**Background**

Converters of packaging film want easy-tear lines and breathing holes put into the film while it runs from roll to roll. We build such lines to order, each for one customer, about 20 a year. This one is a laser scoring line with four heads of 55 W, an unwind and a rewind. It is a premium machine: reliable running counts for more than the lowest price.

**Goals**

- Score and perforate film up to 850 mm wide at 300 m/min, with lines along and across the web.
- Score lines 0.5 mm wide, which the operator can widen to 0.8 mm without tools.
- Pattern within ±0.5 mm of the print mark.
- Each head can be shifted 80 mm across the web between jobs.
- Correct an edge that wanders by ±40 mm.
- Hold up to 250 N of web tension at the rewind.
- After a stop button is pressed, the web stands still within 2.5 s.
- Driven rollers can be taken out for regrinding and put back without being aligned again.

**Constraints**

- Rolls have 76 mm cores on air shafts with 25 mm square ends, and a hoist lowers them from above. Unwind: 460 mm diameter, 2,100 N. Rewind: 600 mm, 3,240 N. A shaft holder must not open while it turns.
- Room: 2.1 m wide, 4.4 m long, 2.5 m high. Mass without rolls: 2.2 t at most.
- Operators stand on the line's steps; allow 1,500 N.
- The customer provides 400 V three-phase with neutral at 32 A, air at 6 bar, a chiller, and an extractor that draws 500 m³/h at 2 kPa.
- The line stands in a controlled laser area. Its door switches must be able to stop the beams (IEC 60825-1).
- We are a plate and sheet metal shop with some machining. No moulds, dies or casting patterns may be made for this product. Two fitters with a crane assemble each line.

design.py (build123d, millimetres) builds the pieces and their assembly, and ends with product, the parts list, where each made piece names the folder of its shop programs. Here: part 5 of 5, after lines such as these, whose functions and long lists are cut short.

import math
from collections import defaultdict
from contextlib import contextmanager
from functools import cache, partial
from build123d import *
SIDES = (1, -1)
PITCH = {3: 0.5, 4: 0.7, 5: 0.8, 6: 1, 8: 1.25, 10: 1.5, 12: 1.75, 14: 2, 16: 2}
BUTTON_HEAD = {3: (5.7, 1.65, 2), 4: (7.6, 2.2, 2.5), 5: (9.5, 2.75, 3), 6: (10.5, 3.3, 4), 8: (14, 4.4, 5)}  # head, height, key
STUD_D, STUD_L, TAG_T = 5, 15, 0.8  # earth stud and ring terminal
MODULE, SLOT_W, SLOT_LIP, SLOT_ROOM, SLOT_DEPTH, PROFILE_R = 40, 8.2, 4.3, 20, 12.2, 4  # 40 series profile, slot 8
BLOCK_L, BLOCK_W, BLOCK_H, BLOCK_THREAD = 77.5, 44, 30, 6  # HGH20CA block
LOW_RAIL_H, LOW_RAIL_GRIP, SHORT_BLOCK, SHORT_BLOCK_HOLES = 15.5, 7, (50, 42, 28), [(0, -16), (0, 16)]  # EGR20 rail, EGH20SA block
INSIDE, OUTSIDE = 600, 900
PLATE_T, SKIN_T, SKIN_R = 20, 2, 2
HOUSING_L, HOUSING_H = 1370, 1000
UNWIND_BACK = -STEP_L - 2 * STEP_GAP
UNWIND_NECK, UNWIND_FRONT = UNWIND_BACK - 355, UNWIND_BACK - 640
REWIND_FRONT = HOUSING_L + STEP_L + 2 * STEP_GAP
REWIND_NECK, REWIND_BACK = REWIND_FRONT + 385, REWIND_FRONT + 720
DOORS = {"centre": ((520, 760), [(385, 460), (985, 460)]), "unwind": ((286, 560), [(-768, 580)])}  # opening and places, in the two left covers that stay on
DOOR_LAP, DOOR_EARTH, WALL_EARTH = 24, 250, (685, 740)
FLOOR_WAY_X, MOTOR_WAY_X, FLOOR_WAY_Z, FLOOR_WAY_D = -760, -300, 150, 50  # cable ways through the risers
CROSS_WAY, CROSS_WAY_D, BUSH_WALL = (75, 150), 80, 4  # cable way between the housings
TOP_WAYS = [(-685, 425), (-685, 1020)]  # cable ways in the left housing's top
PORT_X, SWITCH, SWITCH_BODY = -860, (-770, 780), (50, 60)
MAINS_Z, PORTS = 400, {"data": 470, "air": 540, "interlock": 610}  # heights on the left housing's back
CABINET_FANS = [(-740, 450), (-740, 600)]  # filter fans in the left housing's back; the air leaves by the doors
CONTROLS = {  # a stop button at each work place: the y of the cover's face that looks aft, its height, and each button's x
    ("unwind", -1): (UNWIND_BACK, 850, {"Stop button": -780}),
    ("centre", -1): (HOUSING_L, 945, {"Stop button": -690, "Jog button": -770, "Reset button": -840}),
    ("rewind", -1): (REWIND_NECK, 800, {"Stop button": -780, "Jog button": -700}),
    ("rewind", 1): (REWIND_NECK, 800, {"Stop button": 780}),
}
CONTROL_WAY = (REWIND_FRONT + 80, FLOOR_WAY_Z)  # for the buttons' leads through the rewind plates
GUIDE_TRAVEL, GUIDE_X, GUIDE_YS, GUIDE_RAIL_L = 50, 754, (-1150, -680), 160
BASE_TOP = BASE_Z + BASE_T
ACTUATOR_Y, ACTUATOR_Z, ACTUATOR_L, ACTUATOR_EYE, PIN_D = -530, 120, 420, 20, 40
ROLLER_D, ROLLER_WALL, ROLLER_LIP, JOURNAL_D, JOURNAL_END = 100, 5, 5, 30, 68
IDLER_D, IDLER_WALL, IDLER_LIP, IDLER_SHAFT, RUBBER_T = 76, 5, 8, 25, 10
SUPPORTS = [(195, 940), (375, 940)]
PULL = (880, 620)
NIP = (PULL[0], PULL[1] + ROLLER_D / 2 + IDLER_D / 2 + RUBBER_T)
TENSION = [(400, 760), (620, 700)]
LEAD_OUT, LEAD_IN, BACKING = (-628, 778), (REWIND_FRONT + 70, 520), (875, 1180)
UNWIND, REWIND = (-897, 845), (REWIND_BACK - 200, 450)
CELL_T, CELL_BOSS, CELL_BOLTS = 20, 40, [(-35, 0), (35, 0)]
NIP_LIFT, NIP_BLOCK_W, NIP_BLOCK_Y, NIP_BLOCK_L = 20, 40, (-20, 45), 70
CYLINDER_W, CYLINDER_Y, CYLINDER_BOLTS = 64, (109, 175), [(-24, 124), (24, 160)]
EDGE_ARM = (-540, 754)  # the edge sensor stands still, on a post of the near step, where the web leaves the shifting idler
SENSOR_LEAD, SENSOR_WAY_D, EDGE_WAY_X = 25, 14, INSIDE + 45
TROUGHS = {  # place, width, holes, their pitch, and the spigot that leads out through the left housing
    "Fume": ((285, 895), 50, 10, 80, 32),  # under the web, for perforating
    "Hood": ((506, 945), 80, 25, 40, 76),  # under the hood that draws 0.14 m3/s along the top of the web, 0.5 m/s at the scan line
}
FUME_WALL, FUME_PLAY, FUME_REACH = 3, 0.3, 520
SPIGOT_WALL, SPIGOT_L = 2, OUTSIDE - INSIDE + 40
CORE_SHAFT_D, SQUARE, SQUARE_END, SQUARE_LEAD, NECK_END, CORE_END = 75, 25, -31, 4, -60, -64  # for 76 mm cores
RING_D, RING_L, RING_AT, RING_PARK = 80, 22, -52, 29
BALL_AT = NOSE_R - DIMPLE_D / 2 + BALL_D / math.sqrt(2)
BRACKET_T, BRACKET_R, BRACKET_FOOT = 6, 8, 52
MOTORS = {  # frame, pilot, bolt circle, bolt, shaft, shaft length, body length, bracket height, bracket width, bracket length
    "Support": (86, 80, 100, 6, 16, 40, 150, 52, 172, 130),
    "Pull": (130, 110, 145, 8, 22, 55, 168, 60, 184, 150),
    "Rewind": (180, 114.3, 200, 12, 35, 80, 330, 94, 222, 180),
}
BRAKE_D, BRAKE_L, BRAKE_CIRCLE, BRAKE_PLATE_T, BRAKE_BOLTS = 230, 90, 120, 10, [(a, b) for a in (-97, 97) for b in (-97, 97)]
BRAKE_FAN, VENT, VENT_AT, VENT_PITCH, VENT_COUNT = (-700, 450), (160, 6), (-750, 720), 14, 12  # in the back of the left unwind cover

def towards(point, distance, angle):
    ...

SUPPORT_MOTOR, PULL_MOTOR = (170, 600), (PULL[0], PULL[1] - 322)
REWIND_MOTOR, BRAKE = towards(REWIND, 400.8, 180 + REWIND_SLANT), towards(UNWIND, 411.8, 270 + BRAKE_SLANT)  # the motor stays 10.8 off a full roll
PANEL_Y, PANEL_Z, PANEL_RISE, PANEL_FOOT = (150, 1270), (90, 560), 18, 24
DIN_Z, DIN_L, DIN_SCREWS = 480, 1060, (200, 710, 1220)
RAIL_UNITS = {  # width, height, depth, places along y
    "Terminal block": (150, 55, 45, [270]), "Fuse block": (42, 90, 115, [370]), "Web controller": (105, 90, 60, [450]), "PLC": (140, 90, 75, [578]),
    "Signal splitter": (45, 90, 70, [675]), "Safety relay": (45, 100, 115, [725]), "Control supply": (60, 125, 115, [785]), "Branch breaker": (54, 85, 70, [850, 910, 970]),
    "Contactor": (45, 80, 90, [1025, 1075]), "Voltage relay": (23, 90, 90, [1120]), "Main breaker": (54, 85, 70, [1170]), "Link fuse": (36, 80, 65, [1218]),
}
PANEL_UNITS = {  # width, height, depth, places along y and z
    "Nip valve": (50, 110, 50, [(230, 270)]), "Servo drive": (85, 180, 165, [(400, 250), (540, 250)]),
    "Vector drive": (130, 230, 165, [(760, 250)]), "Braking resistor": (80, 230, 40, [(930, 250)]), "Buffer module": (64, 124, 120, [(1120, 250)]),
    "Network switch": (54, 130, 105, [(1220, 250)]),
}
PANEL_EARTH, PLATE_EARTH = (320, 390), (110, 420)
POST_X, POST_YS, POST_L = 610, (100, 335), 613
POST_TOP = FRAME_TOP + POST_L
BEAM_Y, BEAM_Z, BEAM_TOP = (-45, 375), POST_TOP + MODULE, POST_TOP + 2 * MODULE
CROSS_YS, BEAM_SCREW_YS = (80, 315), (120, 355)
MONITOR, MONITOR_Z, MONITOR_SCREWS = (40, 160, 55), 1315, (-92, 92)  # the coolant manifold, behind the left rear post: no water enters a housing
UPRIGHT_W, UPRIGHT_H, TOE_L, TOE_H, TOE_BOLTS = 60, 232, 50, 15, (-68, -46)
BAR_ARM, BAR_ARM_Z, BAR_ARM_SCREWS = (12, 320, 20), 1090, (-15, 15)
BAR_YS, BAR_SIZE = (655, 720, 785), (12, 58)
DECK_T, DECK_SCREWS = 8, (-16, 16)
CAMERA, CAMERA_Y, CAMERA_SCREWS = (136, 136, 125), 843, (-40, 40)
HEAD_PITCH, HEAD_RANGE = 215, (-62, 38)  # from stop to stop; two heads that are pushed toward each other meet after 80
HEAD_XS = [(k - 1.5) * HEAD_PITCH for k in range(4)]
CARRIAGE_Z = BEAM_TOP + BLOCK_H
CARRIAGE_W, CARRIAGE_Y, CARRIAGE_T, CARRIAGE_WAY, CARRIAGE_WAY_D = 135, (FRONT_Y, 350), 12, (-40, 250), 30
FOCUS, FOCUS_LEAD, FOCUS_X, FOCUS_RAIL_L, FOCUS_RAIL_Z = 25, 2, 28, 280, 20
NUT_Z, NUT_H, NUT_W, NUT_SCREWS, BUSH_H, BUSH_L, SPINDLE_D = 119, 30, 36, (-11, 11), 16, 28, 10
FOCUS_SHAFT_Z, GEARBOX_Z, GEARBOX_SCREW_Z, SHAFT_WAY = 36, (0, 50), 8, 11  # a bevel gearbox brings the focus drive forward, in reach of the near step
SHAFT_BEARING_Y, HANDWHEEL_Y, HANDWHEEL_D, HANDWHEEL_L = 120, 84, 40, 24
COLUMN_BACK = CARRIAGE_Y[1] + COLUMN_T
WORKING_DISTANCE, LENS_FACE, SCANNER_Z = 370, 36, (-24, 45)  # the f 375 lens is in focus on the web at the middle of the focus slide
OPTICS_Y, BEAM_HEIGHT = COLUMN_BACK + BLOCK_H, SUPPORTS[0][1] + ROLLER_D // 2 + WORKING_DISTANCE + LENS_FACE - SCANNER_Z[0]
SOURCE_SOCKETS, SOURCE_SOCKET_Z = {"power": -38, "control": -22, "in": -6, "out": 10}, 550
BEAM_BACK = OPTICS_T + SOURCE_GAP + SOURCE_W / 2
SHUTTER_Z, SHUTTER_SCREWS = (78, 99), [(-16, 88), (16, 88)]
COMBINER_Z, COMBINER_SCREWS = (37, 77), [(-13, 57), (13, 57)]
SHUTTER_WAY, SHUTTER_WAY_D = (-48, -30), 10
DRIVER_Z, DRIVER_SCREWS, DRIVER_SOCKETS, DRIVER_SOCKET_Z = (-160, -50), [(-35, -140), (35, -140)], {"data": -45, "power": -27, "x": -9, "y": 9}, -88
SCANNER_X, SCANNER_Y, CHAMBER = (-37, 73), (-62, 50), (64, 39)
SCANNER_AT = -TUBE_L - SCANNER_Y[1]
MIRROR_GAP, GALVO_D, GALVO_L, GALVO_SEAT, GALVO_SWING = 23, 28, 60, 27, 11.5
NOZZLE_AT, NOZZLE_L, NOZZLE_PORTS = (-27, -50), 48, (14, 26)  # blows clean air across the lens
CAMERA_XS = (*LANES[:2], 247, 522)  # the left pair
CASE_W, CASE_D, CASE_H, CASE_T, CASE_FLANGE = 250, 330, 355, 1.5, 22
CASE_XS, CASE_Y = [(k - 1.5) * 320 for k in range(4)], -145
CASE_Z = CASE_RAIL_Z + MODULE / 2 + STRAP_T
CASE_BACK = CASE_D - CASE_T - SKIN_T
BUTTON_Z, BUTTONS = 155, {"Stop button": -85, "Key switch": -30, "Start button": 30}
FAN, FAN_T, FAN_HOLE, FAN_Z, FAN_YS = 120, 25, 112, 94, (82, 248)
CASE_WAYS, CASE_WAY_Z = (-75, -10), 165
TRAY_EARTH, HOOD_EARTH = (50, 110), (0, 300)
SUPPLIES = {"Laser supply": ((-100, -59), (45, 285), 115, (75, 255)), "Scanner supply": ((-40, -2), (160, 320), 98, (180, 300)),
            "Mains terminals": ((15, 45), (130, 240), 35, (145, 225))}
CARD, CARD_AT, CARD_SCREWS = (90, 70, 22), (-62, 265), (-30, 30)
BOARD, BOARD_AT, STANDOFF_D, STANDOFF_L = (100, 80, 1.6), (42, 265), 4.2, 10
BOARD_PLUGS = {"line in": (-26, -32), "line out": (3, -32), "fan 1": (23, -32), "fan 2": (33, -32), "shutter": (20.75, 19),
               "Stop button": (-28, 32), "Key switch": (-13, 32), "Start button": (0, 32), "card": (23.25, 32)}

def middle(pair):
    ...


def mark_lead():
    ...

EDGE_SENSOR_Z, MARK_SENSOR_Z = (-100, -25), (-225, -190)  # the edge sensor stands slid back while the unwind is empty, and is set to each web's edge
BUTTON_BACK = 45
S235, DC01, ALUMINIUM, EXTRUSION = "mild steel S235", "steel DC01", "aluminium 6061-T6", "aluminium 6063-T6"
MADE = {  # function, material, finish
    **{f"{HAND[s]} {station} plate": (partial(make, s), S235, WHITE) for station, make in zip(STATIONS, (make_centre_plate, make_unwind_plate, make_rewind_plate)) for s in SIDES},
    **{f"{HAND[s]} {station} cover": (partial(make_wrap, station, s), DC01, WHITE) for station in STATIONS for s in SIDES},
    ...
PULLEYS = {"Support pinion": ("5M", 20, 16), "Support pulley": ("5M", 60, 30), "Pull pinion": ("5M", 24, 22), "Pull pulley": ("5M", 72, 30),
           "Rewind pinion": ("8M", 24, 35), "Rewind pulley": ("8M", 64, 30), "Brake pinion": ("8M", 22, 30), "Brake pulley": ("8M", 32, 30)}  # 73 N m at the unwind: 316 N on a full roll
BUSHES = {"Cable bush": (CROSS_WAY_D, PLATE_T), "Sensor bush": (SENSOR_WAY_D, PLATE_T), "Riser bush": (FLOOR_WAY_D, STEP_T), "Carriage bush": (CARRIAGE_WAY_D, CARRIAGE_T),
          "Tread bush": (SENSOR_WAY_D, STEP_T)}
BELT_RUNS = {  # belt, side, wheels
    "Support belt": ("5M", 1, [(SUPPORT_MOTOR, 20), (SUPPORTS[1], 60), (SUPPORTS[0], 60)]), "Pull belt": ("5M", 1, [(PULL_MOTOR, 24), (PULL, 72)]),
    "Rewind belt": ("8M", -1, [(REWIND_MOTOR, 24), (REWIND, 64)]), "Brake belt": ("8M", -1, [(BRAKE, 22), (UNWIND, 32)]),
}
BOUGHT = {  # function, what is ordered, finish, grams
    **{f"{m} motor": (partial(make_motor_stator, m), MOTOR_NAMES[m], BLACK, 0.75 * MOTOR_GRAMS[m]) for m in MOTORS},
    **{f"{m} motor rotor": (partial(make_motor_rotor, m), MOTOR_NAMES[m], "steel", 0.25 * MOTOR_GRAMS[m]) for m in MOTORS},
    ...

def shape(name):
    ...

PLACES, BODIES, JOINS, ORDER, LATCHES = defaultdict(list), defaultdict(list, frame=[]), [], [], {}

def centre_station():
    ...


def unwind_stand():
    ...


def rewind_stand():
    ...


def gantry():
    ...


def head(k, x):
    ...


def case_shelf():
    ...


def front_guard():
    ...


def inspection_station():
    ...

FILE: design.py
def lay_out():
    centre_station()
    unwind_stand()
    rewind_stand()
    gantry()
    for k, x in enumerate(HEAD_XS, 1):
        head(k, x)
    case_shelf()
    front_guard()
    inspection_station()


def copies(name):
    return [place * shape(name) for place in PLACES[name]]


def threads(name):
    """A piece's threads, for its entry in the parts list."""
    found = []
    for f in shape(name).features:
        if f.get("tap"):
            found.append({"male": False, "d": f["tap"], "pitch": PITCH[f["tap"]], "from": list(f["at"]), "to": list(f["at"] - f["out"] * f["thread"])})
        elif f["kind"] == "thread":
            found.append({"male": f["male"], "d": f["d"], "pitch": f["pitch"], "from": list(f["ends"][0]), "to": list(f["ends"][1])})
    return {"threads": found} if found else {}


def folder(name):
    return name.lower().replace(" ", "_")


def parts_list():
    pieces = {name: {"folder": folder(name), "material": material, "finish": finish, **threads(name)} for name, (_, material, finish) in MADE.items()}
    for name, (_, what, finish, grams) in BOUGHT.items():
        pieces[name] = {"bought": what, **({"finish": finish} if finish else {}), **({"grams": grams} if grams else {}), **threads(name)}
    for name, (belt, *_) in PULLEYS.items():
        pieces[name]["material"] = ALUMINIUM if belt == "5M" else "steel C45"
    for name in (*BELT_RUNS, *BUSHES):
        pieces[name]["material"] = "rubber"
    pieces["Circlip"] |= {"material": "spring steel", "flexible": True}
    for name in ("Grip", "Door grip", *RAIL_UNITS):
        pieces[name]["material"] = "ABS V0"
    pieces["Foam tape"]["material"] = "foam"
    pieces["Film"] |= {"material": "PET", "prop": True}
    return pieces


# ================================================================ Cables and hoses
BEND = 4  # diameters
POWER, SIGNAL, HOSE, EARTH = "black rubber", "grey plastic", "blue plastic", "#8cc63c plastic"
PANEL_FACE, LANE = INSIDE + PLATE_T + PANEL_RISE, INSIDE + 250
CABLES = []


def cable(d, finish, *corners):
    """Straight between its corners and bent round each. A body's name among the corners holds for those after it."""
    body, held = "frame", []
    for corner in corners:
        if isinstance(corner, str):
            body = corner
        else:
            held.append((body, Vector(corner)))
    ways = [(b - a).normalized() for (_, a), (_, b) in zip(held, held[1:])]
    through = [(*held[0], ways[0])]
    for (body, point), a, b in zip(held[1:], ways, ways[1:]):
        tangent = BEND * d * math.tan(math.radians(a.get_angle(b)) / 2)
        through += [(body, point - a * tangent, a), (body, point + b * tangent, b)] if tangent > 0.1 else [(body, point, a)]
    through.append((*held[-1], ways[-1]))
    CABLES.append({"d": d, "finish": finish, "through": [[body, [round(v, 2) for v in point], [round(v, 4) for v in way]] for body, point, way in through]})


def terminal(name, lane, along=0, up=0, n=0):
    """From a lane before the control panel into the front of one of its units."""
    _, _, depth, places = RAIL_UNITS.get(name) or PANEL_UNITS[name]
    y, z = (places[n], DIN_Z) if name in RAIL_UNITS else places[n]
    return [(-LANE - lane, y + along, z + up), (-PANEL_FACE - depth, y + along, z + up)]


def jumper(d, finish, lane, source, load):
    cable(d, finish, *terminal(source[0], lane, *source[1:])[::-1], *terminal(load[0], lane, *load[1:]))


def bundle(n, count=6, radius=11):
    """The place of the nth cable in a gland."""
    return towards((0, 0), radius * (n < count), 360 * n / count)


def panel_wiring():
    back = HOUSING_L - 24
    (x, z), switch = SWITCH, HOUSING_L - SKIN_T - SWITCH_BODY[1]
    cable(14, POWER, (PORT_X, HOUSING_L + 40, MAINS_Z), (PORT_X, HOUSING_L - 70, MAINS_Z), (x + 12, switch - 70, 540), (x + 12, switch - 70, z - 12), (x + 12, switch, z - 12))
    cable(14, POWER, (x - 12, switch, z + 12), (x - 12, RAIL_UNITS["Main breaker"][3][0] + 16, z + 12), *terminal("Main breaker", 12 - x - LANE, 16))
    jumper(10, POWER, -50, ("Main breaker", -4, -10), ("Contactor", 15, -10, 1))
    jumper(10, POWER, -30, ("Contactor", 4, 2, 1), ("Contactor", -17, 2))
    jumper(10, POWER, 0, ("Contactor", 14, -14), ("Vector drive", 45, 90))
    jumper(8, POWER, -14, ("Main breaker", -18, 16), ("Branch breaker", 18, 16))
    jumper(5, POWER, -60, ("Branch breaker", -10, 2), ("Control supply", 10, 2))
    jumper(4, POWER, -88, ("Branch breaker", 4, -16), ("Voltage relay", 0, -16))
    for n in (1, 2):
        jumper(8, POWER, -26 - 20 * n, ("Contactor", 10 * n - 16, -14), ("Branch breaker", -12, -14, n))
    jumper(8, POWER, -10, ("Branch breaker", 10, -4, 1), ("Servo drive", 25, 70, 1))
    jumper(8, POWER, -10, ("Servo drive", -25, 70, 1), ("Servo drive", 25, 70))
    jumper(6, POWER, -70, ("Control supply", -20, 16), ("Fuse block", 8, 16))
    jumper(6, POWER, -66, ("Fuse block", -8, 16), ("Terminal block", 65, 16))
    jumper(5, POWER, -36, ("Fuse block", 8, -16), ("Buffer module", 15, 30))
    jumper(5, POWER, -28, ("Buffer module", -15, 30), ("Web controller", -45, 14))
    jumper(8, POWER, -8, ("Vector drive", 45, -95), ("Braking resistor", 0, -95))
    jumper(8, POWER, -8, ("Servo drive", 25, -20), ("Servo drive", -25, -20, 1))
    jumper(8, POWER, -4, ("Servo drive", 25, -20, 1), ("Link fuse", -9, -12))
    jumper(8, POWER, 6, ("Link fuse", 9, -12), ("Vector drive", 45, -50))
    for k, name in enumerate(("Web controller", "PLC", "Signal splitter", "Safety relay")):
        jumper(4, POWER, -76 + 5 * k, ("Terminal block", 55 - 10 * k, 8), (name, -6, 8))
    jumper(4, SIGNAL, -76, ("Voltage relay", 0, 19), ("Safety relay", 6, 19))
    for n in range(2):
        jumper(4, SIGNAL, -68 + 6 * n, ("Safety relay", 6, 12 - 8 * n), ("Contactor", 0, 12, n))
    jumper(4, SIGNAL, -62, ("Safety relay", 6, -6), ("Signal splitter", -18, -6))
    jumper(5, SIGNAL, -56, ("Safety relay", -16, 18), ("Web controller", 45, 18))
    jumper(4, SIGNAL, -50, ("Safety relay", -16, 0), ("PLC", 64, 8))
    jumper(4, POWER, -36, ("Safety relay", -16, -8), ("Nip valve", -15, 30))
    jumper(4, SIGNAL, -24, ("Safety relay", 0, -16), ("Vector drive", 15, 90))
    for n in range(2):
        jumper(4, SIGNAL, -18 - 6 * n, ("Safety relay", -6, -16), ("Servo drive", 0, 50, n))
    for k, (name, n) in enumerate((("Web controller", 0), ("Nip valve", 0), ("Servo drive", 0), ("Servo drive", 1), ("Vector drive", 0))):
        jumper(5, SIGNAL, -22 + 6 * k, ("PLC", 12 * k - 60, -16), (name, 0, 18, n))
    cable(6, SIGNAL, (PORT_X, back, PORTS["data"]), (PORT_X, back - 80, PORTS["data"]), *terminal("Network switch", 30, 12, 45))
    jumper(5, SIGNAL, -16, ("PLC", 60, -8), ("Network switch", -12, 45))
    jumper(5, POWER, -22, ("Terminal block", 45, -14), ("Network switch", 0, -50))
    cable(5, SIGNAL, (PORT_X, back, PORTS["interlock"]), (PORT_X, back - 80, PORTS["interlock"]), *terminal("Safety relay", 26, -6, 18))
    cable(10, HOSE, (PORT_X, back, PORTS["air"]), (PORT_X, 300, PORTS["air"]), *terminal("Nip valve", -PORT_X - LANE, 0, 45))
    for n, (x, z) in enumerate(CABINET_FANS):
        y = HOUSING_L - SKIN_T - FAN_T
        cable(4, POWER, (x - 35, y, z + 50), (x - 35, y - 30, z + 50), *terminal("Terminal block", -20 - 6 * n, -40 - 8 * n, 14))


def earth_wiring():
    """From the main switch to the panel's stud, and from there to the terminals, the plate, the cover and its doors."""
    def stud(x, place, lane):
        return [(-lane, *place), (x, *place)]

    star, wall = partial(stud, SKIN_T - PANEL_FACE - STUD_L, PANEL_EARTH), partial(stud, STUD_L - OUTSIDE, WALL_EARTH)
    x, y, z = SWITCH[0] - 15, HOUSING_L - SKIN_T - SWITCH_BODY[1], SWITCH[1] - 15
    cable(5, EARTH, (x, y, z), (x, y - 40, z), (x, y - 40, PANEL_EARTH[1] + 10), *star(-x))
    cable(5, EARTH, *star(730)[::-1], *terminal("Terminal block", 730 - LANE, 20, -14))
    cable(5, EARTH, *star(700)[::-1], *stud(-INSIDE - PLATE_T - TAG_T - BUTTON_HEAD[STUD_D][1], PLATE_EARTH, 700))
    cable(5, EARTH, *star(820)[::-1], *wall(820))
    for y, z in DOORS["centre"][1]:
        cable(5, EARTH, *wall(LANE)[::-1], (-LANE, middle((y, WALL_EARTH[0])), z + 100), *stud(STUD_L - OUTSIDE - SKIN_T, (y, z + DOOR_EARTH), LANE))


def web_wiring():
    """Motors, brake, actuator, cylinders and sensors. What serves the right housing crosses in the trough."""
    slots = iter([towards(CROSS_WAY, r, a) for r, step in ((28, 45), (12, 90)) for a in range(0, 360, step)])

    def home(d, finish, corners, *end):
        x, into = corners[-1][0], terminal(*end)
        slot = next(slots) if x > 0 else None
        cable(d, finish, *corners, *([(x, *slot), (into[0][0], *slot)] if slot else []), *into)

    for n, (name, (y, z)) in enumerate((("Support", SUPPORT_MOTOR), ("Pull", PULL_MOTOR))):
        size, *_, length, height, _, _ = MOTORS[name]
        for d, finish, back, r, lane, along in ((10, POWER, 60, size / 2, 0, -22), (7, SIGNAL, 15, 0.4 * size, 14, 22)):
            x = INSIDE + PLATE_T + height + length - back
            home(d, finish, [(x, y, z - r), (x, y, z - r - 60)] if n == 0 else [(x, y - r, z), (x, y - r - 60, z)], "Servo drive", lane, along, -60, n)
    for side in SIDES:
        x = side * (INSIDE + PLATE_T + CELL_T / 2)
        for n, (y, z) in enumerate(TENSION):
            lane = 20 + 6 * n
            home(5, SIGNAL, [(x, y, z - 45), (x, y, z - 75), (side * (LANE + lane), y, z - 75)], "Web controller", lane, 20 + 12 * n, -8 * side)
        for n, (d, finish, z) in enumerate(((6, HOSE, CYLINDER_Y[0] + 8), (6, HOSE, CYLINDER_Y[1] - 8))):
            port, lane = (NIP[0], NIP[1] + z), 32 + 7 * n
            home(d, finish, [(side * (INSIDE + PLATE_T + CYLINDER_W), *port), (side * (LANE + lane), *port)], "Nip valve", lane, 12 * side, -20 - 18 * n)
    reed = (NIP[0], NIP[1] + middle(CYLINDER_Y))
    home(4, SIGNAL, [(-INSIDE - PLATE_T - CYLINDER_W, *reed), (-LANE, *reed)], "PLC", 0, 40, 16)
    home(5, SIGNAL, [(INSIDE + MARK_SENSOR_Z[1], *mark_lead()), (LANE + 12, *mark_lead())], "Signal splitter", 8, 12, 16)
    x, (y, z) = -INSIDE - PLATE_T - 17, SUPPORTS[0]
    home(6, SIGNAL, [(x, y - 40, z), (x, y - 75, z), (-LANE - 38, y - 75, z)], "Signal splitter", 38, 12, -4)

    x, z, stand = FLOOR_WAY_X, FLOOR_WAY_Z, "unwind stand"
    brake, fan = (-INSIDE - 70, BRAKE[0], BRAKE[1] - BRAKE_D / 2 - 1), (BRAKE_FAN[0] - 30, UNWIND_BACK - SKIN_T - FAN_T / 2, BRAKE_FAN[1] - FAN / 2)
    cable(6, POWER, *terminal("Web controller", -30, -40, -14)[::-1], (x, 130, z + 70), (x, 50, z + 9), (x, -70, z + 9), (x, -180, z - 80),
          stand, (x, -400, z - 80), (x, -510, z), (x, -680, z), (*brake[:2], 250), brake)
    cable(4, POWER, *terminal("Terminal block", -40, -70, -14)[::-1], (x - 10, 130, z + 70), (x - 10, 50, z + 2), (x - 10, -70, z + 2), (x - 10, -180, z - 80),
          stand, (x - 10, -400, z - 80), (x - 10, -510, z), (x - 10, -660, z), (fan[0], -660, 260), (*fan[:2], 330), fan)
    motor_end = (-225, ACTUATOR_Y, ACTUATOR_Z + 62)
    cable(8, POWER, *terminal("Web controller", -42, -25, -14)[::-1], (x, 150, z + 40), (x, 50, z - 9), (x, -90, z - 9), (-170, -380, z), (-170, *motor_end[1:]), motor_end)
    y, top = EDGE_ARM[0], EDGE_ARM[1] + SENSOR_LEAD
    slack = [(EDGE_WAY_X + 85, y, top), (EDGE_WAY_X + 85, y, top - 80), (EDGE_WAY_X, y, top - 80)]  # for the sensor's travel along its arm
    cable(5, SIGNAL, (INSIDE + EDGE_SENSOR_Z[1], y, top), *slack, (EDGE_WAY_X, y, z), (-170, -350, z), (x + 9, -80, z - 6), (x + 9, 50, z - 6), (x + 9, 150, z + 40),
          *terminal("Web controller", 8, 12, 16))
    *_, length, height, _, _ = MOTORS["Rewind"]
    end = length - INSIDE - PLATE_T - height + BRACKET_T
    for d, finish, off, y, lane, along in ((14, POWER, -8, REWIND_MOTOR[0] - 10, 12, -35), (8, SIGNAL, 10, REWIND_MOTOR[0] + 30, 28, 35)):
        cable(d, finish, (end, y, REWIND_MOTOR[1]), (MOTOR_WAY_X + off, y, REWIND_MOTOR[1]), (MOTOR_WAY_X + off, REWIND_FRONT + 40, z), (MOTOR_WAY_X + off, REWIND_FRONT - 100, z),
              (x + off, HOUSING_L + 100, z), (x + off, HOUSING_L - 80, z), (-LANE - lane, HOUSING_L - 250, z), *terminal("Vector drive", lane, along, -80))


def control_wiring():
    """The buttons of the work places lie in the safety relay's loops. The lead of a cover's stop button carries the cores of its other buttons."""
    x, z = FLOOR_WAY_X, FLOOR_WAY_Z
    for n, ((station, side), (y, height, buttons)) in enumerate(CONTROLS.items()):
        back, stop = y - BUTTON_BACK, buttons["Stop button"]
        for a in list(buttons.values())[1:]:
            cable(4, SIGNAL, (a, back, height + 5), (a, back - 25, height + 5), (stop, back - 25, height + 5), (stop, back, height + 5))
        start, end = (stop, back, height - 4), terminal("Safety relay", 2 + 6 * n, 16, 18 - 10 * n)
        if station == "centre":
            cable(5, SIGNAL, start, (stop, back - 60, height - 4), (end[0][0], back - 160, 660), *end)
        elif station == "unwind":
            cable(5, SIGNAL, "unwind stand", start, (stop, back - 45, height - 4), (x + 10, back - 45, z + 2), (x + 10, -510, z + 2), (x + 10, -400, z - 80),
                  "frame", (x + 10, -180, z - 80), (x + 10, -70, z + 2), (x + 10, 50, z + 2), (x + 10, 130, z + 70), (end[0][0], 260, z + 120), *end)
        else:
            way, up = CONTROL_WAY[0], z + 12 * side
            cable(5, SIGNAL, start, (stop, way, height - 4), (stop, way, z), (side * (INSIDE - 30), way, z), (side * (INSIDE - 70), REWIND_FRONT + 15, up),
                  (MOTOR_WAY_X + 3, REWIND_FRONT + 15, up), (MOTOR_WAY_X + 3, REWIND_FRONT - 100, up), (x + 3, HOUSING_L + 100, up), (x + 3, HOUSING_L - 80, up),
                  (end[0][0], HOUSING_L - 250, up), *end)


def riser(way, n, lane, unit, *end):
    """From a unit of the control panel up through a gland in the left housing's top."""
    x, y = (a + b for a, b in zip(way, bundle(n)))
    return [*terminal(unit, lane, *end)[::-1], (-LANE - lane, y, 620 + 9 * n), (x, y, 620 + 9 * n)], (x, y)


def inspection_wiring():
    for n, x in enumerate(CAMERA_XS):
        start, top = riser(TOP_WAYS[1], n, -40 + 6 * n, "Network switch", 12, 25 - 18 * n)
        back, z = CAMERA_Y + CAMERA[1] / 2, HOUSING_H + UPRIGHT_H + DECK_T + 12 + 7 * n
        cable(5, SIGNAL, *start, (*top, z), (top[0] + 90, back + 30, z), (x, back + 30, z), (x, back, z))
    for n, y in enumerate(BAR_YS, len(CAMERA_XS)):
        start, top = riser(TOP_WAYS[1], n, -40 + 6 * n, "Terminal block", 12 * n - 110, -12)
        z = BAR_ARM_Z + 9 * n
        cable(5, POWER, *start, (*top, z), (top[0], y, z), (20 - INSIDE, y, z))


def in_case(x, *corners):
    return [Vector(x, CASE_Y, CASE_Z) + Vector(corner) for corner in corners]


def board_plug(name, reach):
    x, z = (a + b for a, b in zip(BOARD_AT, BOARD_PLUGS[name]))
    face = CASE_D - CASE_T - STANDOFF_L - BOARD[2]
    return [(x, face - reach, z), (x, face, z)]


def card_plug(along, up, reach):
    x, face, z = CARD_AT[0] + along, CASE_BACK - CARD[2], CARD_AT[1] + up
    return [(x, face - reach, z), (x, face, z)]


def supply_top(name, y):
    x, _, h, _ = SUPPLIES[name]
    return middle(x), y, SKIN_T + h


def case_way(way, n, count, inside, outside):
    """Outward through one of a case's two glands."""
    a, b = bundle(n, count)
    return [(CASE_WAYS[way] + a, y, CASE_WAY_Z + b) for y in (inside, CASE_D + outside)]


def case_wiring():
    """Mains, signal and Ethernet run from case to case."""
    def lines(n):
        mains, signal, ethernet = (case_way(0, k + n, 6, y, 50 + 10 * j) for j, (k, y) in enumerate(((1, 190 + 25 * n), (3, 255), (5, 240))))
        y = mains[0][1]
        feed = supply_top("Mains terminals", y)
        return ([feed, (*feed[:2], mains[0][2]), *mains], [*board_plug(("line in", "line out")[n], 60)[::-1], *signal], [*card_plug(-35 + 14 * n, -15, 65)[::-1], *ethernet])

    kinds = ((8, POWER, ("Branch breaker", 10, 4, 2)), (6, SIGNAL, ("Signal splitter", -12, -12)), (5, SIGNAL, ("Network switch", -12, 25)))
    for n, ((d, finish, source), inlet, outlet) in enumerate(zip(kinds, lines(0), lines(1))):
        start, top = riser(TOP_WAYS[0], 2 * n, 16 + 10 * n, *source)
        cable(d, finish, *start, (*top, BEAM_TOP + 80), *in_case(CASE_XS[0], *inlet[::-1]))
        for a, b in zip(CASE_XS, CASE_XS[1:]):
            y = outlet[-1][1]
            cable(d, finish, *in_case(a, *outlet, (0, y, 70)), *in_case(b, (-150, y, 70), *inlet[::-1]))
    plug = board_plug("line out", 25)
    cable(2, SIGNAL, *in_case(CASE_XS[-1], *[(x - 9, y, z) for x, y, z in plug[::-1]], *[(x + 9, y, z) for x, y, z in plug]))  # closes the stop loops
    for x in CASE_XS:
        feed, tray, hood = supply_top("Mains terminals", 135), (TRAY_EARTH[0], CASE_D - CASE_T - STUD_L, TRAY_EARTH[1]), (*HOOD_EARTH, CASE_H - STUD_L)
        cable(4, EARTH, *in_case(x, feed, (*feed[:2], tray[2]), (tray[0] + 15, 165, tray[2]), (tray[0], 260, tray[2]), tray))
        cable(4, EARTH, *in_case(x, tray, (tray[0], 240, tray[2]), (70, 110, 250), (hood[0], 230, 316), (*hood[:2], 316), hood))
        for name, y in (("Laser supply", 150), ("Scanner supply", 170)):
            ends = supply_top("Mains terminals", y), supply_top(name, y)
            cable(6, POWER, *in_case(x, ends[0], *[(*end[:2], CASE_WAY_Z - 15) for end in ends], ends[1]))
        for name, a in BUTTONS.items():
            cable(4, SIGNAL, *in_case(x, (a, BUTTON_BACK, BUTTON_Z), (a, BUTTON_BACK + 30, BUTTON_Z), *board_plug(name, 90)))
        for n, y in enumerate(FAN_YS, 1):
            fan = (CASE_W / 2 - CASE_T - FAN_T / 2, y - 30, FAN_Z + FAN / 2)
            cable(4, POWER, *in_case(x, fan, (*fan[:2], fan[2] + 40), *board_plug(f"fan {n}", 40)))
        cable(5, SIGNAL, *in_case(x, *board_plug("card", 57)[::-1], *card_plug(30, 20, 45)))


def head_wiring():
    def on(k, *corners):
        return [f"optics {k}", *[Vector(HEAD_XS[k - 1], OPTICS_Y, BEAM_HEIGHT) + Vector(corner) for corner in corners]]

    def source(k, name, reach, rise):
        x = SOURCE_SOCKETS[name]
        return on(k, (x, -reach, SOURCE_SOCKET_Z + rise), (x, -reach, SOURCE_SOCKET_Z), (x, 0, SOURCE_SOCKET_Z))

    def backward(run):
        return [run[0], *run[:0:-1]]

    def down(k, n, end):
        """Through the carriage, and with slack for the focus to a place on the optical plate."""
        a, b = (v + off for v, off in zip(CARRIAGE_WAY, bundle(n, 3, 5.5)))
        x, z = end
        return [f"head {k}", *[(HEAD_XS[k - 1] + a, *point) for point in ((b, CARRIAGE_Z + 70), (b, POST_TOP - 10), (b - 110, POST_TOP - 70))],
                *on(k, (a - 8, b - OPTICS_Y - 90, 40), (a - 8, b - OPTICS_Y - 20, z - 18), (x, -50, z), (x, 0, z))]

    def nozzle(k, port):
        x, y, z = NOZZLE_AT[0], SCANNER_AT + NOZZLE_AT[1] - 6, SCANNER_Z[0] - NOZZLE_PORTS[port]
        return on(k, (x + (70 if port else -70), y - 90, z - 20), (x, y - 45, z), (x, y, z))

    for k, case in enumerate(CASE_XS, 1):
        power, control, feed, data, shutter = (case_way(1, n, 5, y, outside) for n, (y, outside) in enumerate(((270, 60), (250, 48), (255, 90), (235, 78), (245, 68))))
        laser = supply_top("Laser supply", 240)
        cable(8, POWER, *in_case(case, laser, (*laser[:2], CASE_WAY_Z + 10), *power, (*power[1][:2], CASE_H - 50)), *source(k, "power", 55, 130))
        cable(6, SIGNAL, *in_case(case, *card_plug(30, -15, 55)[::-1], *control, (*control[1][:2], CASE_H - 70)), *source(k, "control", 50, 110))
        cable(5, SIGNAL, *in_case(case, *card_plug(10, -15, 70)[::-1], *data, (*data[1][:2], 10)), *down(k, 1, (DRIVER_SOCKETS["data"], DRIVER_SOCKET_Z)))
        cable(6, POWER, *in_case(case, (feed[0][0], *supply_top("Scanner supply", feed[0][1])[1:]), *feed, (*feed[1][:2], 10)), *down(k, 0, (DRIVER_SOCKETS["power"], DRIVER_SOCKET_Z)))
        cable(4, POWER, *in_case(case, *board_plug("shutter", 72)[::-1], *shutter, (*shutter[1][:2], 10)), *down(k, 2, SHUTTER_WAY),
              *on(k, (SHUTTER_WAY[0], 40, SHUTTER_WAY[1]), (SHUTTER_WAY[0], 40, SHUTTER_Z[0])))
        cable(5, SIGNAL, *on(k, *driver_lead("x"), (-58, -45, -40), (-58, -45, 110), (0, SCANNER_AT, 110), (0, SCANNER_AT, SCANNER_Z[1] - GALVO_SEAT + GALVO_L)))
        y_end = SCANNER_AT + SCANNER_Y[0] + GALVO_SEAT - GALVO_L
        cable(5, SIGNAL, *on(k, *driver_lead("y"), (-58, -50, -60), (-58, y_end - 28, 0), (MIRROR_GAP, y_end - 28, 0), (MIRROR_GAP, y_end, 0)))
        cable(4, POWER, *on(k, (25, BEAM_BACK, middle(SHUTTER_Z)), (42, BEAM_BACK, middle(SHUTTER_Z)), (42, BEAM_BACK, middle(COMBINER_Z) + 7)))
        if k > 1:
            cable(10, HOSE, *backward(source(k - 1, "out", 80, 190)), *source(k, "in", 80, 190))
            cable(6, HOSE, *backward(nozzle(k - 1, 1)), *nozzle(k, 0))
    post, (_, height, depth) = POST_YS[1] + MODULE, MONITOR
    for n, (k, port) in enumerate(((1, "in"), (len(HEAD_XS), "out"))):
        outlet = (-POST_X, post + 22 + 20 * n)
        run = [(*outlet, MONITOR_Z + height / 2), (*outlet, BEAM_TOP + 80), (-INSIDE + 60, OPTICS_Y - 100, CASE_Z + CASE_H - 60 + 30 * n)]
        cable(10, HOSE, *run, *[(HEAD_XS[-2], OPTICS_Y - 100, CASE_Z + CASE_H - 30)] * n, *source(k, port, 80, 190))
    start, top = riser(TOP_WAYS[0], 1, -4, "Safety relay", -16, 9)
    cable(5, SIGNAL, *start, (*top, MONITOR_Z + 40), (top[0] + 25, post + depth / 2, MONITOR_Z + 40), (-POST_X - MONITOR[0] / 2, post + depth / 2, MONITOR_Z + 40))
    start, top = riser(TOP_WAYS[0], 3, 38, "Nip valve", 15, 30)
    cable(6, HOSE, *start, (*top, BEAM_HEIGHT - 70), (top[0] + 30, middle(POST_YS), BEAM_HEIGHT - 70), (-INSIDE + 60, middle(POST_YS) - 60, BEAM_HEIGHT - 70), *nozzle(1, 0))


def driver_lead(axis):
    return [(DRIVER_SOCKETS[axis], y, DRIVER_SOCKET_Z) for y in (0, -28)]


def wiring():
    for section in (panel_wiring, earth_wiring, web_wiring, control_wiring, inspection_wiring, case_wiring, head_wiring):
        section()
    return CABLES


# ================================================================ Joints
def hinge(name, moves, place, on="frame", **more):
    return {"name": name, "type": "hinge", "on": on, "moves": moves, "at": [0, *place], "axis": [-1, 0, 0], **more}


def head_joints(k, x):
    lens = (x, OPTICS_Y + SCANNER_AT, BEAM_HEIGHT)
    turns, swing = 360 * FOCUS / FOCUS_LEAD, [-GALVO_SWING, GALVO_SWING]
    return [
        {"name": f"head {k}", "type": "slide", "on": "frame", "moves": f"head {k}", "at": [x, CROSS_YS[1], CARRIAGE_Z], "axis": [1, 0, 0], "range": list(HEAD_RANGE),
         "holds_by": [f"Clamp bar-{k}", "Cross beam-1"]},
        {"name": f"handwheel {k}", "type": "hinge", "on": f"head {k}", "moves": f"handwheel {k}", "at": [x + FOCUS_X, SHAFT_BEARING_Y, CARRIAGE_Z + FOCUS_SHAFT_Z],
         "axis": [0, -1, 0], "range": [-turns, turns], "holds_by": [f"Focus nut-{k}", f"Focus screw-{k}"]},
        {"name": f"focus screw {k}", "type": "hinge", "on": f"head {k}", "moves": f"focus screw {k}", "at": [x + FOCUS_X, COLUMN_BACK + BLOCK_H / 2, CARRIAGE_Z + NUT_Z],
         "axis": [0, 0, -1]},
        {"name": f"focus {k}", "type": "slide", "on": f"head {k}", "moves": f"optics {k}", "at": [x - FOCUS_X, OPTICS_Y, CARRIAGE_Z + FOCUS_RAIL_Z],
         "axis": [0, 0, 1], "range": [-FOCUS, FOCUS]},
        {"name": f"scan X {k}", "type": "hinge", "on": f"optics {k}", "moves": f"X mirror {k}", "at": list(lens), "axis": [0, 0, 1], "range": swing},
        {"name": f"scan Y {k}", "type": "hinge", "on": f"optics {k}", "moves": f"Y mirror {k}", "at": [x + MIRROR_GAP, *lens[1:]], "axis": [0, 1, 0], "range": swing},
    ]


def latch_joints(name):
    place, spindle, _, ball = LATCHES[name]
    chuck = Plane(place)
    return [
        {"name": name, "type": "slide", "on": f"{name.split()[0]} shaft", "moves": name, "at": list(chuck.origin), "axis": [round(v) for v in chuck.z_dir],
         "range": [0, RING_PARK], "holds_by": [ball, spindle]},
        {"name": f"{name} ball", "type": "slide", "on": name, "moves": f"{name} ball", "at": list(chuck.origin - chuck.x_dir * BALL_AT), "axis": [-round(v) for v in chuck.x_dir],
         "range": [0, 1.8]},
    ]


def belt_couple(follows, drive, follower, driver, name):
    return {"follows": follows, "drive": drive, "between": [follower, driver], "belt": f"{name} belt-1"}


def web_run(turns, mirror):
    rubber = IDLER_D + 2 * RUBBER_T
    rollers = {"unwind": -CORE_SHAFT_D, "lead-out idler": IDLER_D, "entry tension roller": -IDLER_D, "web feed": ROLLER_D, "exit tension roller": -IDLER_D,
               "backing roller": rubber, "pressure roller": rubber, "pull roller": -ROLLER_D, "lead-in idler": IDLER_D, "rewind": -CORE_SHAFT_D}  # minus: it turns backward
    return {**{name: 360 * turns * ROLLER_D / d for name, d in rollers.items()}, **{f"scan {axis} {k}": mirror * GALVO_SWING * s for k in HEADS for axis, s in zip("XY", SIDES)}}


HEADS = range(1, len(HEAD_XS) + 1)
WEB_RPM = 955  # 300 m/min

if __name__ == "__main__":
    lay_out()
    assembly = Compound(children=[
        *copies("Step tread"),  # Step tread
        *copies("Front riser"),  # Front riser
        *copies("Step riser"),  # Step riser
        *copies("Anchor pin"),  # Anchor pin
        *copies("Cable trough"),  # Cable trough
        *copies("Right centre plate"),  # Right centre plate
        *copies("Foot block"),  # Foot block
        *copies("Levelling foot"),  # Levelling foot
        *copies("Hex nut M16"),  # Hex nut M16
        *copies("Flange bearing"),  # Flange bearing
        *copies("Flange bearing insert"),  # Flange bearing insert
        *copies("Hex nut M14"),  # Hex nut M14
        *copies("Dowel 8x24"),  # Dowel 8x24
        *copies("Riser bush"),  # Riser bush

        *copies("Roller tube"),  # Roller tube
        *copies("Roller journal"),  # Roller journal
        *copies("Idle journal"),  # Idle journal
        *copies("Left centre plate"),  # Left centre plate
        *copies("Dowel 6x24"),  # Dowel 6x24
        *copies("Diamond pin"),  # Diamond pin
        *copies("Fume trough"),  # Fume trough
        *copies("Corner bracket"),  # Corner bracket
        *copies("Hex nut M6"),  # Hex nut M6
        *copies("Fume spigot"),  # Fume spigot
        *copies("Hood trough"),  # Hood trough
        *copies("Fume hood"),  # Fume hood
        *copies("Hood spigot"),  # Hood spigot
        *copies("Cable bush"),  # Cable bush
        *copies("Sensor bush"),  # Sensor bush
        *copies("Nip guard"),  # Nip guard
        *copies("Load cell"),  # Load cell
        *copies("Idler tube"),  # Idler tube
        *copies("Idler hub"),  # Idler hub
        *copies("Idler bearing inner"),  # Idler bearing inner
        *copies("Idler bearing outer"),  # Idler bearing outer
        *copies("Idler shaft"),  # Idler shaft
        *copies("Idler spacer"),  # Idler spacer
        *copies("Pressure tube"),  # Pressure tube
        *copies("Rubber cover"),  # Rubber cover
        *copies("Pressure core"),  # Pressure core
        *copies("Pressure stub"),  # Pressure stub
        *copies("Nip block"),  # Nip block
        *copies("Floating joint"),  # Floating joint
        *copies("Nip cylinder"),  # Nip cylinder
        *copies("Nip cylinder rod"),  # Nip cylinder rod
        *copies("Nip shield"),  # Nip shield
        *copies("Sensor arm"),  # Sensor arm
        *copies("Sensor post"),  # Sensor post
        *copies("Tread bush"),  # Tread bush
        *copies("Edge sensor"),  # Edge sensor
        *copies("Mark sensor"),  # Mark sensor
        *copies("Encoder stub"),  # Encoder stub
        *copies("Line encoder"),  # Line encoder
        *copies("Line encoder hub"),  # Line encoder hub
        *copies("Key"),  # Key
        *copies("Support pulley"),  # Support pulley
        *copies("Pull pulley"),  # Pull pulley
        *copies("Support motor"),  # Support motor
        *copies("Support motor rotor"),  # Support motor rotor
        *copies("Support pinion"),  # Support pinion
        *copies("Support motor bracket"),  # Support motor bracket
        *copies("Support belt"),  # Support belt
        *copies("Pull motor"),  # Pull motor
        *copies("Pull motor rotor"),  # Pull motor rotor
        *copies("Pull pinion"),  # Pull pinion
        *copies("Pull motor bracket"),  # Pull motor bracket
        *copies("Hex nut M8"),  # Hex nut M8
        *copies("Pull belt"),  # Pull belt
        *copies("Control panel"),  # Control panel
        *copies("Clinch nut M4"),  # Clinch nut M4
        *copies("Earth stud"),  # Earth stud
        *copies("Ring terminal"),  # Ring terminal
        *copies("Hex nut M5"),  # Hex nut M5
        *copies("DIN rail"),  # DIN rail
        *copies("Terminal block"),  # Terminal block
        *copies("Fuse block"),  # Fuse block
        *copies("Web controller"),  # Web controller
        *copies("PLC"),  # PLC
        *copies("Signal splitter"),  # Signal splitter
        *copies("Safety relay"),  # Safety relay
        *copies("Control supply"),  # Control supply
        *copies("Branch breaker"),  # Branch breaker
        *copies("Contactor"),  # Contactor
        *copies("Voltage relay"),  # Voltage relay
        *copies("Main breaker"),  # Main breaker
        *copies("Link fuse"),  # Link fuse
        *copies("Nip valve"),  # Nip valve
        *copies("Servo drive"),  # Servo drive
        *copies("Vector drive"),  # Vector drive
        *copies("Braking resistor"),  # Braking resistor
        *copies("Buffer module"),  # Buffer module
        *copies("Network switch"),  # Network switch
        *copies("Right centre cover"),  # Right centre cover
        *copies("Centre cover wall"),  # Centre cover wall
        *copies("Cover block"),  # Cover block
        *copies("Cover castor"),  # Cover castor
        *copies("Door grip"),  # Door grip
        *copies("Left centre cover"),  # Left centre cover
        *copies("Centre door wall"),  # Centre door wall
        *copies("Clinch nut M5"),  # Clinch nut M5
        *copies("Door stud"),  # Door stud
        *copies("Cable gland"),  # Cable gland
        *copies("Port nut"),  # Port nut
        *copies("Switch handle"),  # Switch handle
        *copies("Main switch"),  # Main switch
        *copies("Mains gland"),  # Mains gland
        *copies("Mains nut"),  # Mains nut
        *copies("Data socket"),  # Data socket
        *copies("Panel nut"),  # Panel nut
        *copies("Bulkhead fitting"),  # Bulkhead fitting
        *copies("Interlock socket"),  # Interlock socket
        *copies("Filter fan"),  # Filter fan
        *copies("Stop plate"),  # Stop plate
        *copies("Stop button"),  # Stop button
        *copies("Jog button"),  # Jog button
        *copies("Reset button"),  # Reset button
        *copies("Centre door"),  # Centre door
        *copies("Film"),  # Film
        *copies("Slide base"),  # Slide base
        *copies("Base foot"),  # Base foot
        *copies("Stop post"),  # Stop post
        *copies("Stand rail"),  # Stand rail
        *copies("Stand block"),  # Stand block
        *copies("Right unwind plate"),  # Right unwind plate
        *copies("Outrigger"),  # Outrigger
        *copies("Left unwind plate"),  # Left unwind plate
        *copies("Cross wall"),  # Cross wall
        *copies("Push pin"),  # Push pin
        *copies("Edge actuator"),  # Edge actuator
        *copies("Edge actuator rod"),  # Edge actuator rod
        *copies("Dowel 6x45"),  # Dowel 6x45
        *copies("Chuck block"),  # Chuck block
        *copies("Chuck bearing inner"),  # Chuck bearing inner
        *copies("Chuck bearing outer"),  # Chuck bearing outer
        *copies("Bearing spacer"),  # Bearing spacer
        *copies("Chuck spindle"),  # Chuck spindle
        *copies("Circlip"),  # Circlip
        *copies("Latch ring"),  # Latch ring
        *copies("Latch tongue"),  # Latch tongue
        *copies("Air shaft"),  # Air shaft
        *copies("Ring plunger"),  # Ring plunger
        *copies("Ring plunger ball"),  # Ring plunger ball
        *copies("Brake pulley"),  # Brake pulley
        *copies("Brake plate"),  # Brake plate
        *copies("Powder brake"),  # Powder brake
        *copies("Powder brake rotor"),  # Powder brake rotor
        *copies("Brake pinion"),  # Brake pinion
        *copies("Brake belt"),  # Brake belt
        *copies("Right unwind cover"),  # Right unwind cover
        *copies("Unwind cover wall"),  # Unwind cover wall
        *copies("Left unwind cover"),  # Left unwind cover
        *copies("Unwind door wall"),  # Unwind door wall
        *copies("Fan"),  # Fan
        *copies("Unwind door"),  # Unwind door
        *copies("Right rewind plate"),  # Right rewind plate
        *copies("Left rewind plate"),  # Left rewind plate
        *copies("Rewind pulley"),  # Rewind pulley
        *copies("Rewind motor bracket"),  # Rewind motor bracket
        *copies("Rewind motor"),  # Rewind motor
        *copies("Rewind motor rotor"),  # Rewind motor rotor
        *copies("Hex nut M12"),  # Hex nut M12
        *copies("Rewind pinion"),  # Rewind pinion
        *copies("Rewind belt"),  # Rewind belt
        *copies("Right rewind cover"),  # Right rewind cover
        *copies("Rewind cover wall"),  # Rewind cover wall
        *copies("Left rewind cover"),  # Left rewind cover
        *copies("Base frame"),  # Base frame
        *copies("Post"),  # Post
        *copies("Rung"),  # Rung
        *copies("Base rail"),  # Base rail
        *copies("End cap"),  # End cap
        *copies("Web guard"),  # Web guard
        *copies("Slot nut"),  # Slot nut
        *copies("Right side beam"),  # Right side beam
        *copies("Upper post"),  # Upper post
        *copies("Beam end cap"),  # Beam end cap
        *copies("Coolant monitor"),  # Coolant monitor
        *copies("Left side beam"),  # Left side beam
        *copies("Cross beam"),  # Cross beam
        *copies("Nut bar"),  # Nut bar
        *copies("Head rail"),  # Head rail
        *copies("Guide block"),  # Guide block
        *copies("Clamp bar"),  # Clamp bar
        *copies("Head stop"),  # Head stop
        *copies("Brace"),  # Brace
        *copies("Carriage plate"),  # Carriage plate
        *copies("Carriage bush"),  # Carriage bush
        *copies("Shaft bearing"),  # Shaft bearing
        *copies("Corner block"),  # Corner block
        *copies("Clamp bracket"),  # Clamp bracket
        *copies("Column"),  # Column
        *copies("Focus gearbox"),  # Focus gearbox
        *copies("Focus gearbox input"),  # Focus gearbox input
        *copies("Focus gearbox output"),  # Focus gearbox output
        *copies("Focus rail"),  # Focus rail
        *copies("Screw bearing"),  # Screw bearing
        *copies("Focus screw"),  # Focus screw
        *copies("Focus nut"),  # Focus nut
        *copies("Optical plate"),  # Optical plate
        *copies("Laser source"),  # Laser source
        *copies("Washer M6"),  # Washer M6
        *copies("Shutter"),  # Shutter
        *copies("Beam combiner"),  # Beam combiner
        *copies("Galvo driver"),  # Galvo driver
        *copies("Mirror block"),  # Mirror block
        *copies("Mirror holder"),  # Mirror holder
        *copies("Turning mirror"),  # Turning mirror
        *copies("Beam tube"),  # Beam tube
        *copies("Beam expander"),  # Beam expander
        *copies("Scanner block"),  # Scanner block
        *copies("Galvo"),  # Galvo
        *copies("X scan mirror"),  # X scan mirror
        *copies("Y scan mirror"),  # Y scan mirror
        *copies("Lens nozzle"),  # Lens nozzle
        *copies("Lens ring"),  # Lens ring
        *copies("Scan lens"),  # Scan lens
        *copies("Laser cover"),  # Laser cover
        *copies("Laser cap"),  # Laser cap
        *copies("Handwheel"),  # Handwheel
        *copies("Case rail"),  # Case rail
        *copies("Rail tie"),  # Rail tie
        *copies("Case tray"),  # Case tray
        *copies("Case strap"),  # Case strap
        *copies("Standoff"),  # Standoff
        *copies("Laser supply"),  # Laser supply
        *copies("Scanner supply"),  # Scanner supply
        *copies("Mains terminals"),  # Mains terminals
        *copies("Marking card"),  # Marking card
        *copies("Interface board"),  # Interface board
        *copies("Case hood"),  # Case hood
        *copies("Case fan side"),  # Case fan side
        *copies("Case vent side"),  # Case vent side
        *copies("Clinch nut M3"),  # Clinch nut M3
        *copies("Grip"),  # Grip
        *copies("Key switch"),  # Key switch
        *copies("Start button"),  # Start button
        *copies("Front panel"),  # Front panel
        *copies("Stiffener"),  # Stiffener
        *copies("Foam tape"),  # Foam tape
        *copies("Window pane"),  # Window pane
        *copies("Skirt"),  # Skirt
        *copies("Upright"),  # Upright
        *copies("Bar arm"),  # Bar arm
        *copies("Static bar"),  # Static bar
        *copies("Camera deck"),  # Camera deck
        *copies("Camera"),  # Camera
        *copies("Button screw M3x6"),  # Button screw M3x6
        *copies("Button screw M4x8"),  # Button screw M4x8
        *copies("Button screw M4x10"),  # Button screw M4x10
        *copies("Button screw M5x8"),  # Button screw M5x8
        *copies("Button screw M5x10"),  # Button screw M5x10
        *copies("Button screw M5x12"),  # Button screw M5x12
        *copies("Button screw M6x12"),  # Button screw M6x12
        *copies("Button screw M6x20"),  # Button screw M6x20
        *copies("Cap screw M3x14"),  # Cap screw M3x14
        *copies("Cap screw M4x16"),  # Cap screw M4x16
        *copies("Cap screw M5x20"),  # Cap screw M5x20
        *copies("Cap screw M5x25 with thread lock"),  # Cap screw M5x25 with thread lock
        *copies("Cap screw M5x65"),  # Cap screw M5x65
        *copies("Cap screw M5x80"),  # Cap screw M5x80
        *copies("Cap screw M6x16"),  # Cap screw M6x16
        *copies("Cap screw M6x16 with thread lock"),  # Cap screw M6x16 with thread lock
        *copies("Cap screw M6x25"),  # Cap screw M6x25
        *copies("Cap screw M6x30"),  # Cap screw M6x30
        *copies("Cap screw M6x35"),  # Cap screw M6x35
        *copies("Cap screw M6x70"),  # Cap screw M6x70
        *copies("Cap screw M8x20 with thread lock"),  # Cap screw M8x20 with thread lock
        *copies("Cap screw M8x25"),  # Cap screw M8x25
        *copies("Cap screw M8x30"),  # Cap screw M8x30
        *copies("Cap screw M8x35"),  # Cap screw M8x35
        *copies("Cap screw M8x40"),  # Cap screw M8x40
        *copies("Cap screw M8x40 with thread lock"),  # Cap screw M8x40 with thread lock
        *copies("Cap screw M8x45"),  # Cap screw M8x45
        *copies("Cap screw M8x90 with thread lock"),  # Cap screw M8x90 with thread lock
        *copies("Cap screw M8x100 with thread lock"),  # Cap screw M8x100 with thread lock
        *copies("Cap screw M10x30"),  # Cap screw M10x30
        *copies("Cap screw M10x35 with thread lock"),  # Cap screw M10x35 with thread lock
        *copies("Cap screw M10x40 with thread lock"),  # Cap screw M10x40 with thread lock
        *copies("Cap screw M10x60 with thread lock"),  # Cap screw M10x60 with thread lock
        *copies("Cap screw M10x90 with thread lock"),  # Cap screw M10x90 with thread lock
        *copies("Cap screw M12x45"),  # Cap screw M12x45
        *copies("Cap screw M14x50 with thread lock"),  # Cap screw M14x50 with thread lock
        *copies("Countersunk screw M3x12"),  # Countersunk screw M3x12
        *copies("Countersunk screw M4x16"),  # Countersunk screw M4x16
        *copies("Countersunk screw M4x20"),  # Countersunk screw M4x20
        *copies("Countersunk screw M5x14"),  # Countersunk screw M5x14
        *copies("Countersunk screw M5x16"),  # Countersunk screw M5x16
        *copies("Countersunk screw M5x20"),  # Countersunk screw M5x20
        *copies("Countersunk screw M6x20"),  # Countersunk screw M6x20
        *copies("Countersunk screw M6x20 with thread lock"),  # Countersunk screw M6x20 with thread lock
        *copies("Countersunk screw M6x30"),  # Countersunk screw M6x30
        *copies("Countersunk screw M8x20 with thread lock"),  # Countersunk screw M8x20 with thread lock
        *copies("Countersunk screw M8x30"),  # Countersunk screw M8x30
        *copies("Set screw M3x8"),  # Set screw M3x8
        *copies("Set screw M5x5 with thread lock"),  # Set screw M5x5 with thread lock
        *copies("Set screw M6x6 with thread lock"),  # Set screw M6x6 with thread lock
        *copies("Set screw M6x8 with thread lock"),  # Set screw M6x8 with thread lock
        *copies("Set screw M6x12"),  # Set screw M6x12
        *copies("Set screw M6x25 with thread lock"),  # Set screw M6x25 with thread lock
        *copies("Set screw M8x16 with thread lock"),  # Set screw M8x16 with thread lock
    ])

    product = {
        "name": "Argus SCM 55 four-head roll-to-roll laser scoring gantry machine",
        "yearly": 20,
        "pieces": parts_list(),
        "bodies": dict(BODIES),
        "joins": JOINS,
        "joints": [
            {"name": "edge guide", "type": "slide", "on": "frame", "moves": "unwind stand", "at": [0, middle(GUIDE_YS), BASE_TOP + LOW_RAIL_H],
             "axis": [1, 0, 0], "range": [-GUIDE_TRAVEL, GUIDE_TRAVEL]},
            hinge("unwind", "unwind shaft", UNWIND, "unwind stand"),
            hinge("brake rotor", "brake rotor", BRAKE, "unwind stand"),
            hinge("lead-out idler", "lead-out idler", LEAD_OUT, "unwind stand"),
            hinge("entry tension roller", "entry tension roller", TENSION[0]),
            hinge("web feed", "front support roller", SUPPORTS[0]),
            hinge("rear support roller", "rear support roller", SUPPORTS[1]),
            hinge("support motor rotor", "support motor rotor", SUPPORT_MOTOR),
            hinge("backing roller", "backing roller", BACKING),
            hinge("exit tension roller", "exit tension roller", TENSION[1]),
            hinge("pull roller", "pull roller", PULL),
            hinge("pull motor rotor", "pull motor rotor", PULL_MOTOR),
            {"name": "nip", "type": "slide", "on": "frame", "moves": "nip", "at": [0, *NIP], "axis": [0, 0, 1], "range": [0, NIP_LIFT]},
            hinge("pressure roller", "pressure roller", NIP, "nip"),
            hinge("lead-in idler", "lead-in idler", LEAD_IN),
            hinge("rewind", "rewind shaft", REWIND),
            hinge("rewind motor rotor", "rewind motor rotor", REWIND_MOTOR),
            *[joint for k, x in zip(HEADS, HEAD_XS) for joint in head_joints(k, x)],
            *[joint for name in LATCHES for joint in latch_joints(name)],
        ],
        "stops": [
            *[{"joint": f"head {k}", "at": end, "between": [f"Clamp bracket-{k}", f"Head stop-{k + n}"]} for k in HEADS for n, end in enumerate(HEAD_RANGE)],
            *[{"joint": f"handwheel {k}", "at": s * 360 * FOCUS / FOCUS_LEAD, "between": [f"Focus nut-{k}", f"Screw bearing-{2 * k - (s < 0)}"]} for k in HEADS for s in SIDES],
            *[{"joint": name, "at": end, "between": [stop, spindle]} for name, (_, spindle, stop, _) in LATCHES.items() for end in (0, RING_PARK)],
        ],
        "followers": [{"joint": f"{name} ball", "between": [ball, spindle], "toward": -1} for name, (_, spindle, _, ball) in LATCHES.items()],
        "couples": [
            belt_couple("support motor rotor", "web feed", "Support pinion-1", "Support pulley-1", "Support"),
            belt_couple("rear support roller", "web feed", "Support pulley-2", "Support pulley-1", "Support"),
            belt_couple("pull motor rotor", "pull roller", "Pull pinion-1", "Pull pulley-1", "Pull"),
            belt_couple("rewind motor rotor", "rewind", "Rewind pinion-1", "Rewind pulley-1", "Rewind"),
            belt_couple("brake rotor", "unwind", "Brake pinion-1", "Brake pulley-1", "Brake"),
            *[{"follows": f"focus screw {k}", "drive": f"handwheel {k}", "ratio": 1, "between": [f"Focus gearbox output-{k}", f"Focus gearbox input-{k}"], "unit": True} for k in HEADS],
            *[{"follows": f"focus {k}", "drive": f"focus screw {k}", "ratio": FOCUS_LEAD / 360, "between": [f"Focus nut-{k}", f"Focus screw-{k}"], "unit": True} for k in HEADS],
        ],
        "drives": [
            {"joint": "web feed", "by": ["Support motor-1", "Support motor rotor-1"], "rated": 9.3, "peak": 27, "speed": 6 * WEB_RPM},
            {"joint": "pull roller", "by": ["Pull motor-1", "Pull motor rotor-1"], "rated": 18.6, "peak": 54, "speed": 6 * WEB_RPM},
            {"joint": "rewind", "by": ["Rewind motor-1", "Rewind motor rotor-1"], "rated": 89, "peak": 133, "speed": 6750, "brake": True},
            {"joint": "edge guide", "by": ["Edge actuator-1", "Edge actuator rod-1"], "rated": 1500, "peak": 2000, "speed": 20},
            {"joint": "nip", "by": ["Nip cylinder-1", "Nip cylinder rod-1"], "rated": 630, "peak": 750, "speed": 50},  # one of two like cylinders on one valve
            *[{"joint": f"scan {axis} {k}", "by": [f"Galvo-{2 * k - 1 + n}", f"{axis} scan mirror-{k}"], "rated": 0.03, "peak": 0.12, "speed": 700}
              for k in HEADS for n, axis in enumerate("XY")],
        ],
        # Each tool point stands at its lens, the working distance above the focus on the web
        "tools": [{"on": f"Scan lens-{k}", "at": [x + MIRROR_GAP, OPTICS_Y + SCANNER_AT, BEAM_HEIGHT + SCANNER_Z[0] - LENS_FACE], "payload_kg": 0} for k, x in zip(HEADS, HEAD_XS)],
        # A 460 roll on the unwind, a 600 roll on the rewind, and an operator with tools on a step
        "carries": [{"on": ["Air shaft-1"], "newtons": 2100}, {"on": ["Air shaft-2"], "newtons": 3240}, {"on": ["Step tread-1"], "newtons": 1500}],
        # Supply rails
        #   400 V 3~, 32 A: mains gland, main switch, main breaker, two contactors in series, then the vector drive.
        #   Three 16 A branch breakers: before the contactors for the control supply and the undervoltage relay; behind them for the servo drives, and for the cases.
        #   230 V, 4.6 A a case, on three phases: from case to case by their mains terminals, and from those to each laser supply and scanner supply.
        #   24 V, 20 A: control supply, then the fuse block's eight channels, all but the first by the terminal block: buffer module, web controller and brake 4 A;
        #     PLC, splitter and safety relay 2 A; actuator and valve 4 A; cameras 3 A; static bars 2 A; three fans 1 A; the cases' boards 3 A; laser enable line 1 A.
        #   48 V, 21 A in each case: laser supply, for its source (18 A).   +-15 V, 5 A in each case: scanner supply, for its galvo driver.
        #   5 V, 1 A in each case: regulator on the interface board, for the marking card and the pointer.
        #   Earth: main switch, panel stud, then terminal block, left plate, cover and doors; a core of each motor and case cable; in each case the tray's stud and the hood's.
        # Loads and inputs
        #   Support motor (3 A, 9 A peak), pull motor (6 A, 17 A peak): a servo drive each (18 A peak); 4 x 1.5 mm2 and an encoder lead, through the trough.
        #   Rewind motor (12 A, 18 A peak) and its holding brake: vector drive (26 A peak, brake output); 4 x 4 + 2 x 1 mm2 and an encoder lead, under the far step.
        #   Braking resistor: the vector drive's chopper; it takes a full roll's 2.1 kJ, at 2.2 kW.
        #   DC link, 560 V: it joins both servo drives to the vector drive, by 2 x 1.5 mm2 and the 16 A link fuse. The unwind runs at 60% of the rewind's tension and the
        #     rollers hold back the rest; what their motors generate goes to the rewind motor.
        #   Powder brake (2.1 A), edge actuator (2.5 A, with encoder and limit switches): the web controller's 4 A outputs; under the near step, as is the brake fan's lead.
        #     The buffer module keeps the brake on for 4 s if the mains fail; a full roll stops in 1.7 s.
        #   Load cells and edge sensor: web controller. Line encoder and mark sensor: splitter, and on by the signal cable to each interface board.
        #   Nip cylinders: 5/2 valve, two hoses each; its spring lifts the roller, and the PLC shuts the nip only while a jog button is held. The left one's reed sensors: PLC.
        #   Galvanometers (1.3 A, 5 A peak) with their encoders: galvo driver, with an XY2-100 lead from the marking card and a +-15 V lead, through the carriage.
        #   Shutter (24 V, 0.13 A) and pointer (5 V): one lead from the interface board, through the carriage; the pointer's cores loop on from the shutter's plug.
        #   Laser sources: 48 V lead, and a control lead from the marking card; their coolant runs in series from the monitor and back. Lens nozzles: air from the valve's regulator.
        #   Case fans (2 x 0.17 A), key switch, start button: interface board, whose relay latches the laser enable and holds the shutter open.
        #   Laser enable line: an instant contact of the safety relay, the coolant monitor's switches, the web-break contact and the interlock socket's two loops
        #     (the laser area's doors, the extractor's airflow switch) in series, then by the signal cable to every board's relay.
        #     If it opens, all four lasers stop and their shutters close at once, and each needs its start button again.
        #   Stop buttons (four cases, unwind, far step, both sides of the rewind): all lie in the safety relay's two loops, which turn at the last case.
        #     The relay's instant contacts cut the enable line, the actuator's feed and the nip valve, have the web controller raise the powder brake's torque 2.1 times
        #     (to 316 N of web tension, at any size of roll) and have the drives brake the web;
        #     after 2.5 s its delayed contacts take their torque off and open both contactors. Only the reset button, in sight of the rewind, closes it again.
        #   Jog buttons: PLC inputs, by the stop buttons' leads. Static bars and filter fans: terminal block.
        #   Network switch (2.6 A, on the cameras' channel): the four cameras, which it feeds by their Ethernet leads, the marking cards' chain, the PLC and the computer's socket.
        "cables": wiring(),
        "order": ORDER,
        "show": [
            {"move": {"nip": NIP_LIFT, "edge guide": 40, **{f"head {k}": 35 for k in HEADS}, **dict.fromkeys(LATCHES, RING_PARK)}, "seconds": 1},
            {"move": {"edge guide": -40, **{f"head {k}": -55 for k in HEADS}, **{f"handwheel {k}": 3600 * (-1) ** k for k in HEADS}}, "seconds": 1.2},
            {"move": {"nip": 0, "edge guide": 0, **{f"head {k}": 0 for k in HEADS}, **{f"handwheel {k}": 0 for k in HEADS}, **dict.fromkeys(LATCHES, 0)}, "seconds": 1},
            *[{"move": web_run(n, (-1) ** n), "seconds": 0.8, "steady": True} for n in range(1, 5)],
        ],
        # The flows are the fume extraction's suction; air and coolant hoses stand among the cables
        "spec": {"size": [OUTSIDE + INSIDE + SPIGOT_L, REWIND_BACK - UNWIND_FRONT, CASE_Z + CASE_H], "grams": 1950000, "volts": 400, "watts": 12000,
                 "flows": [{"of": "air", "bar": 0.02, "in": [FUME_REACH, y, z + (width - FUME_WALL) / 2], "out": [2 - INSIDE - SPIGOT_L, y, z], "bore": d - 2}
                           for (y, z), width, d, *_ in TROUGHS.values()]},
    }
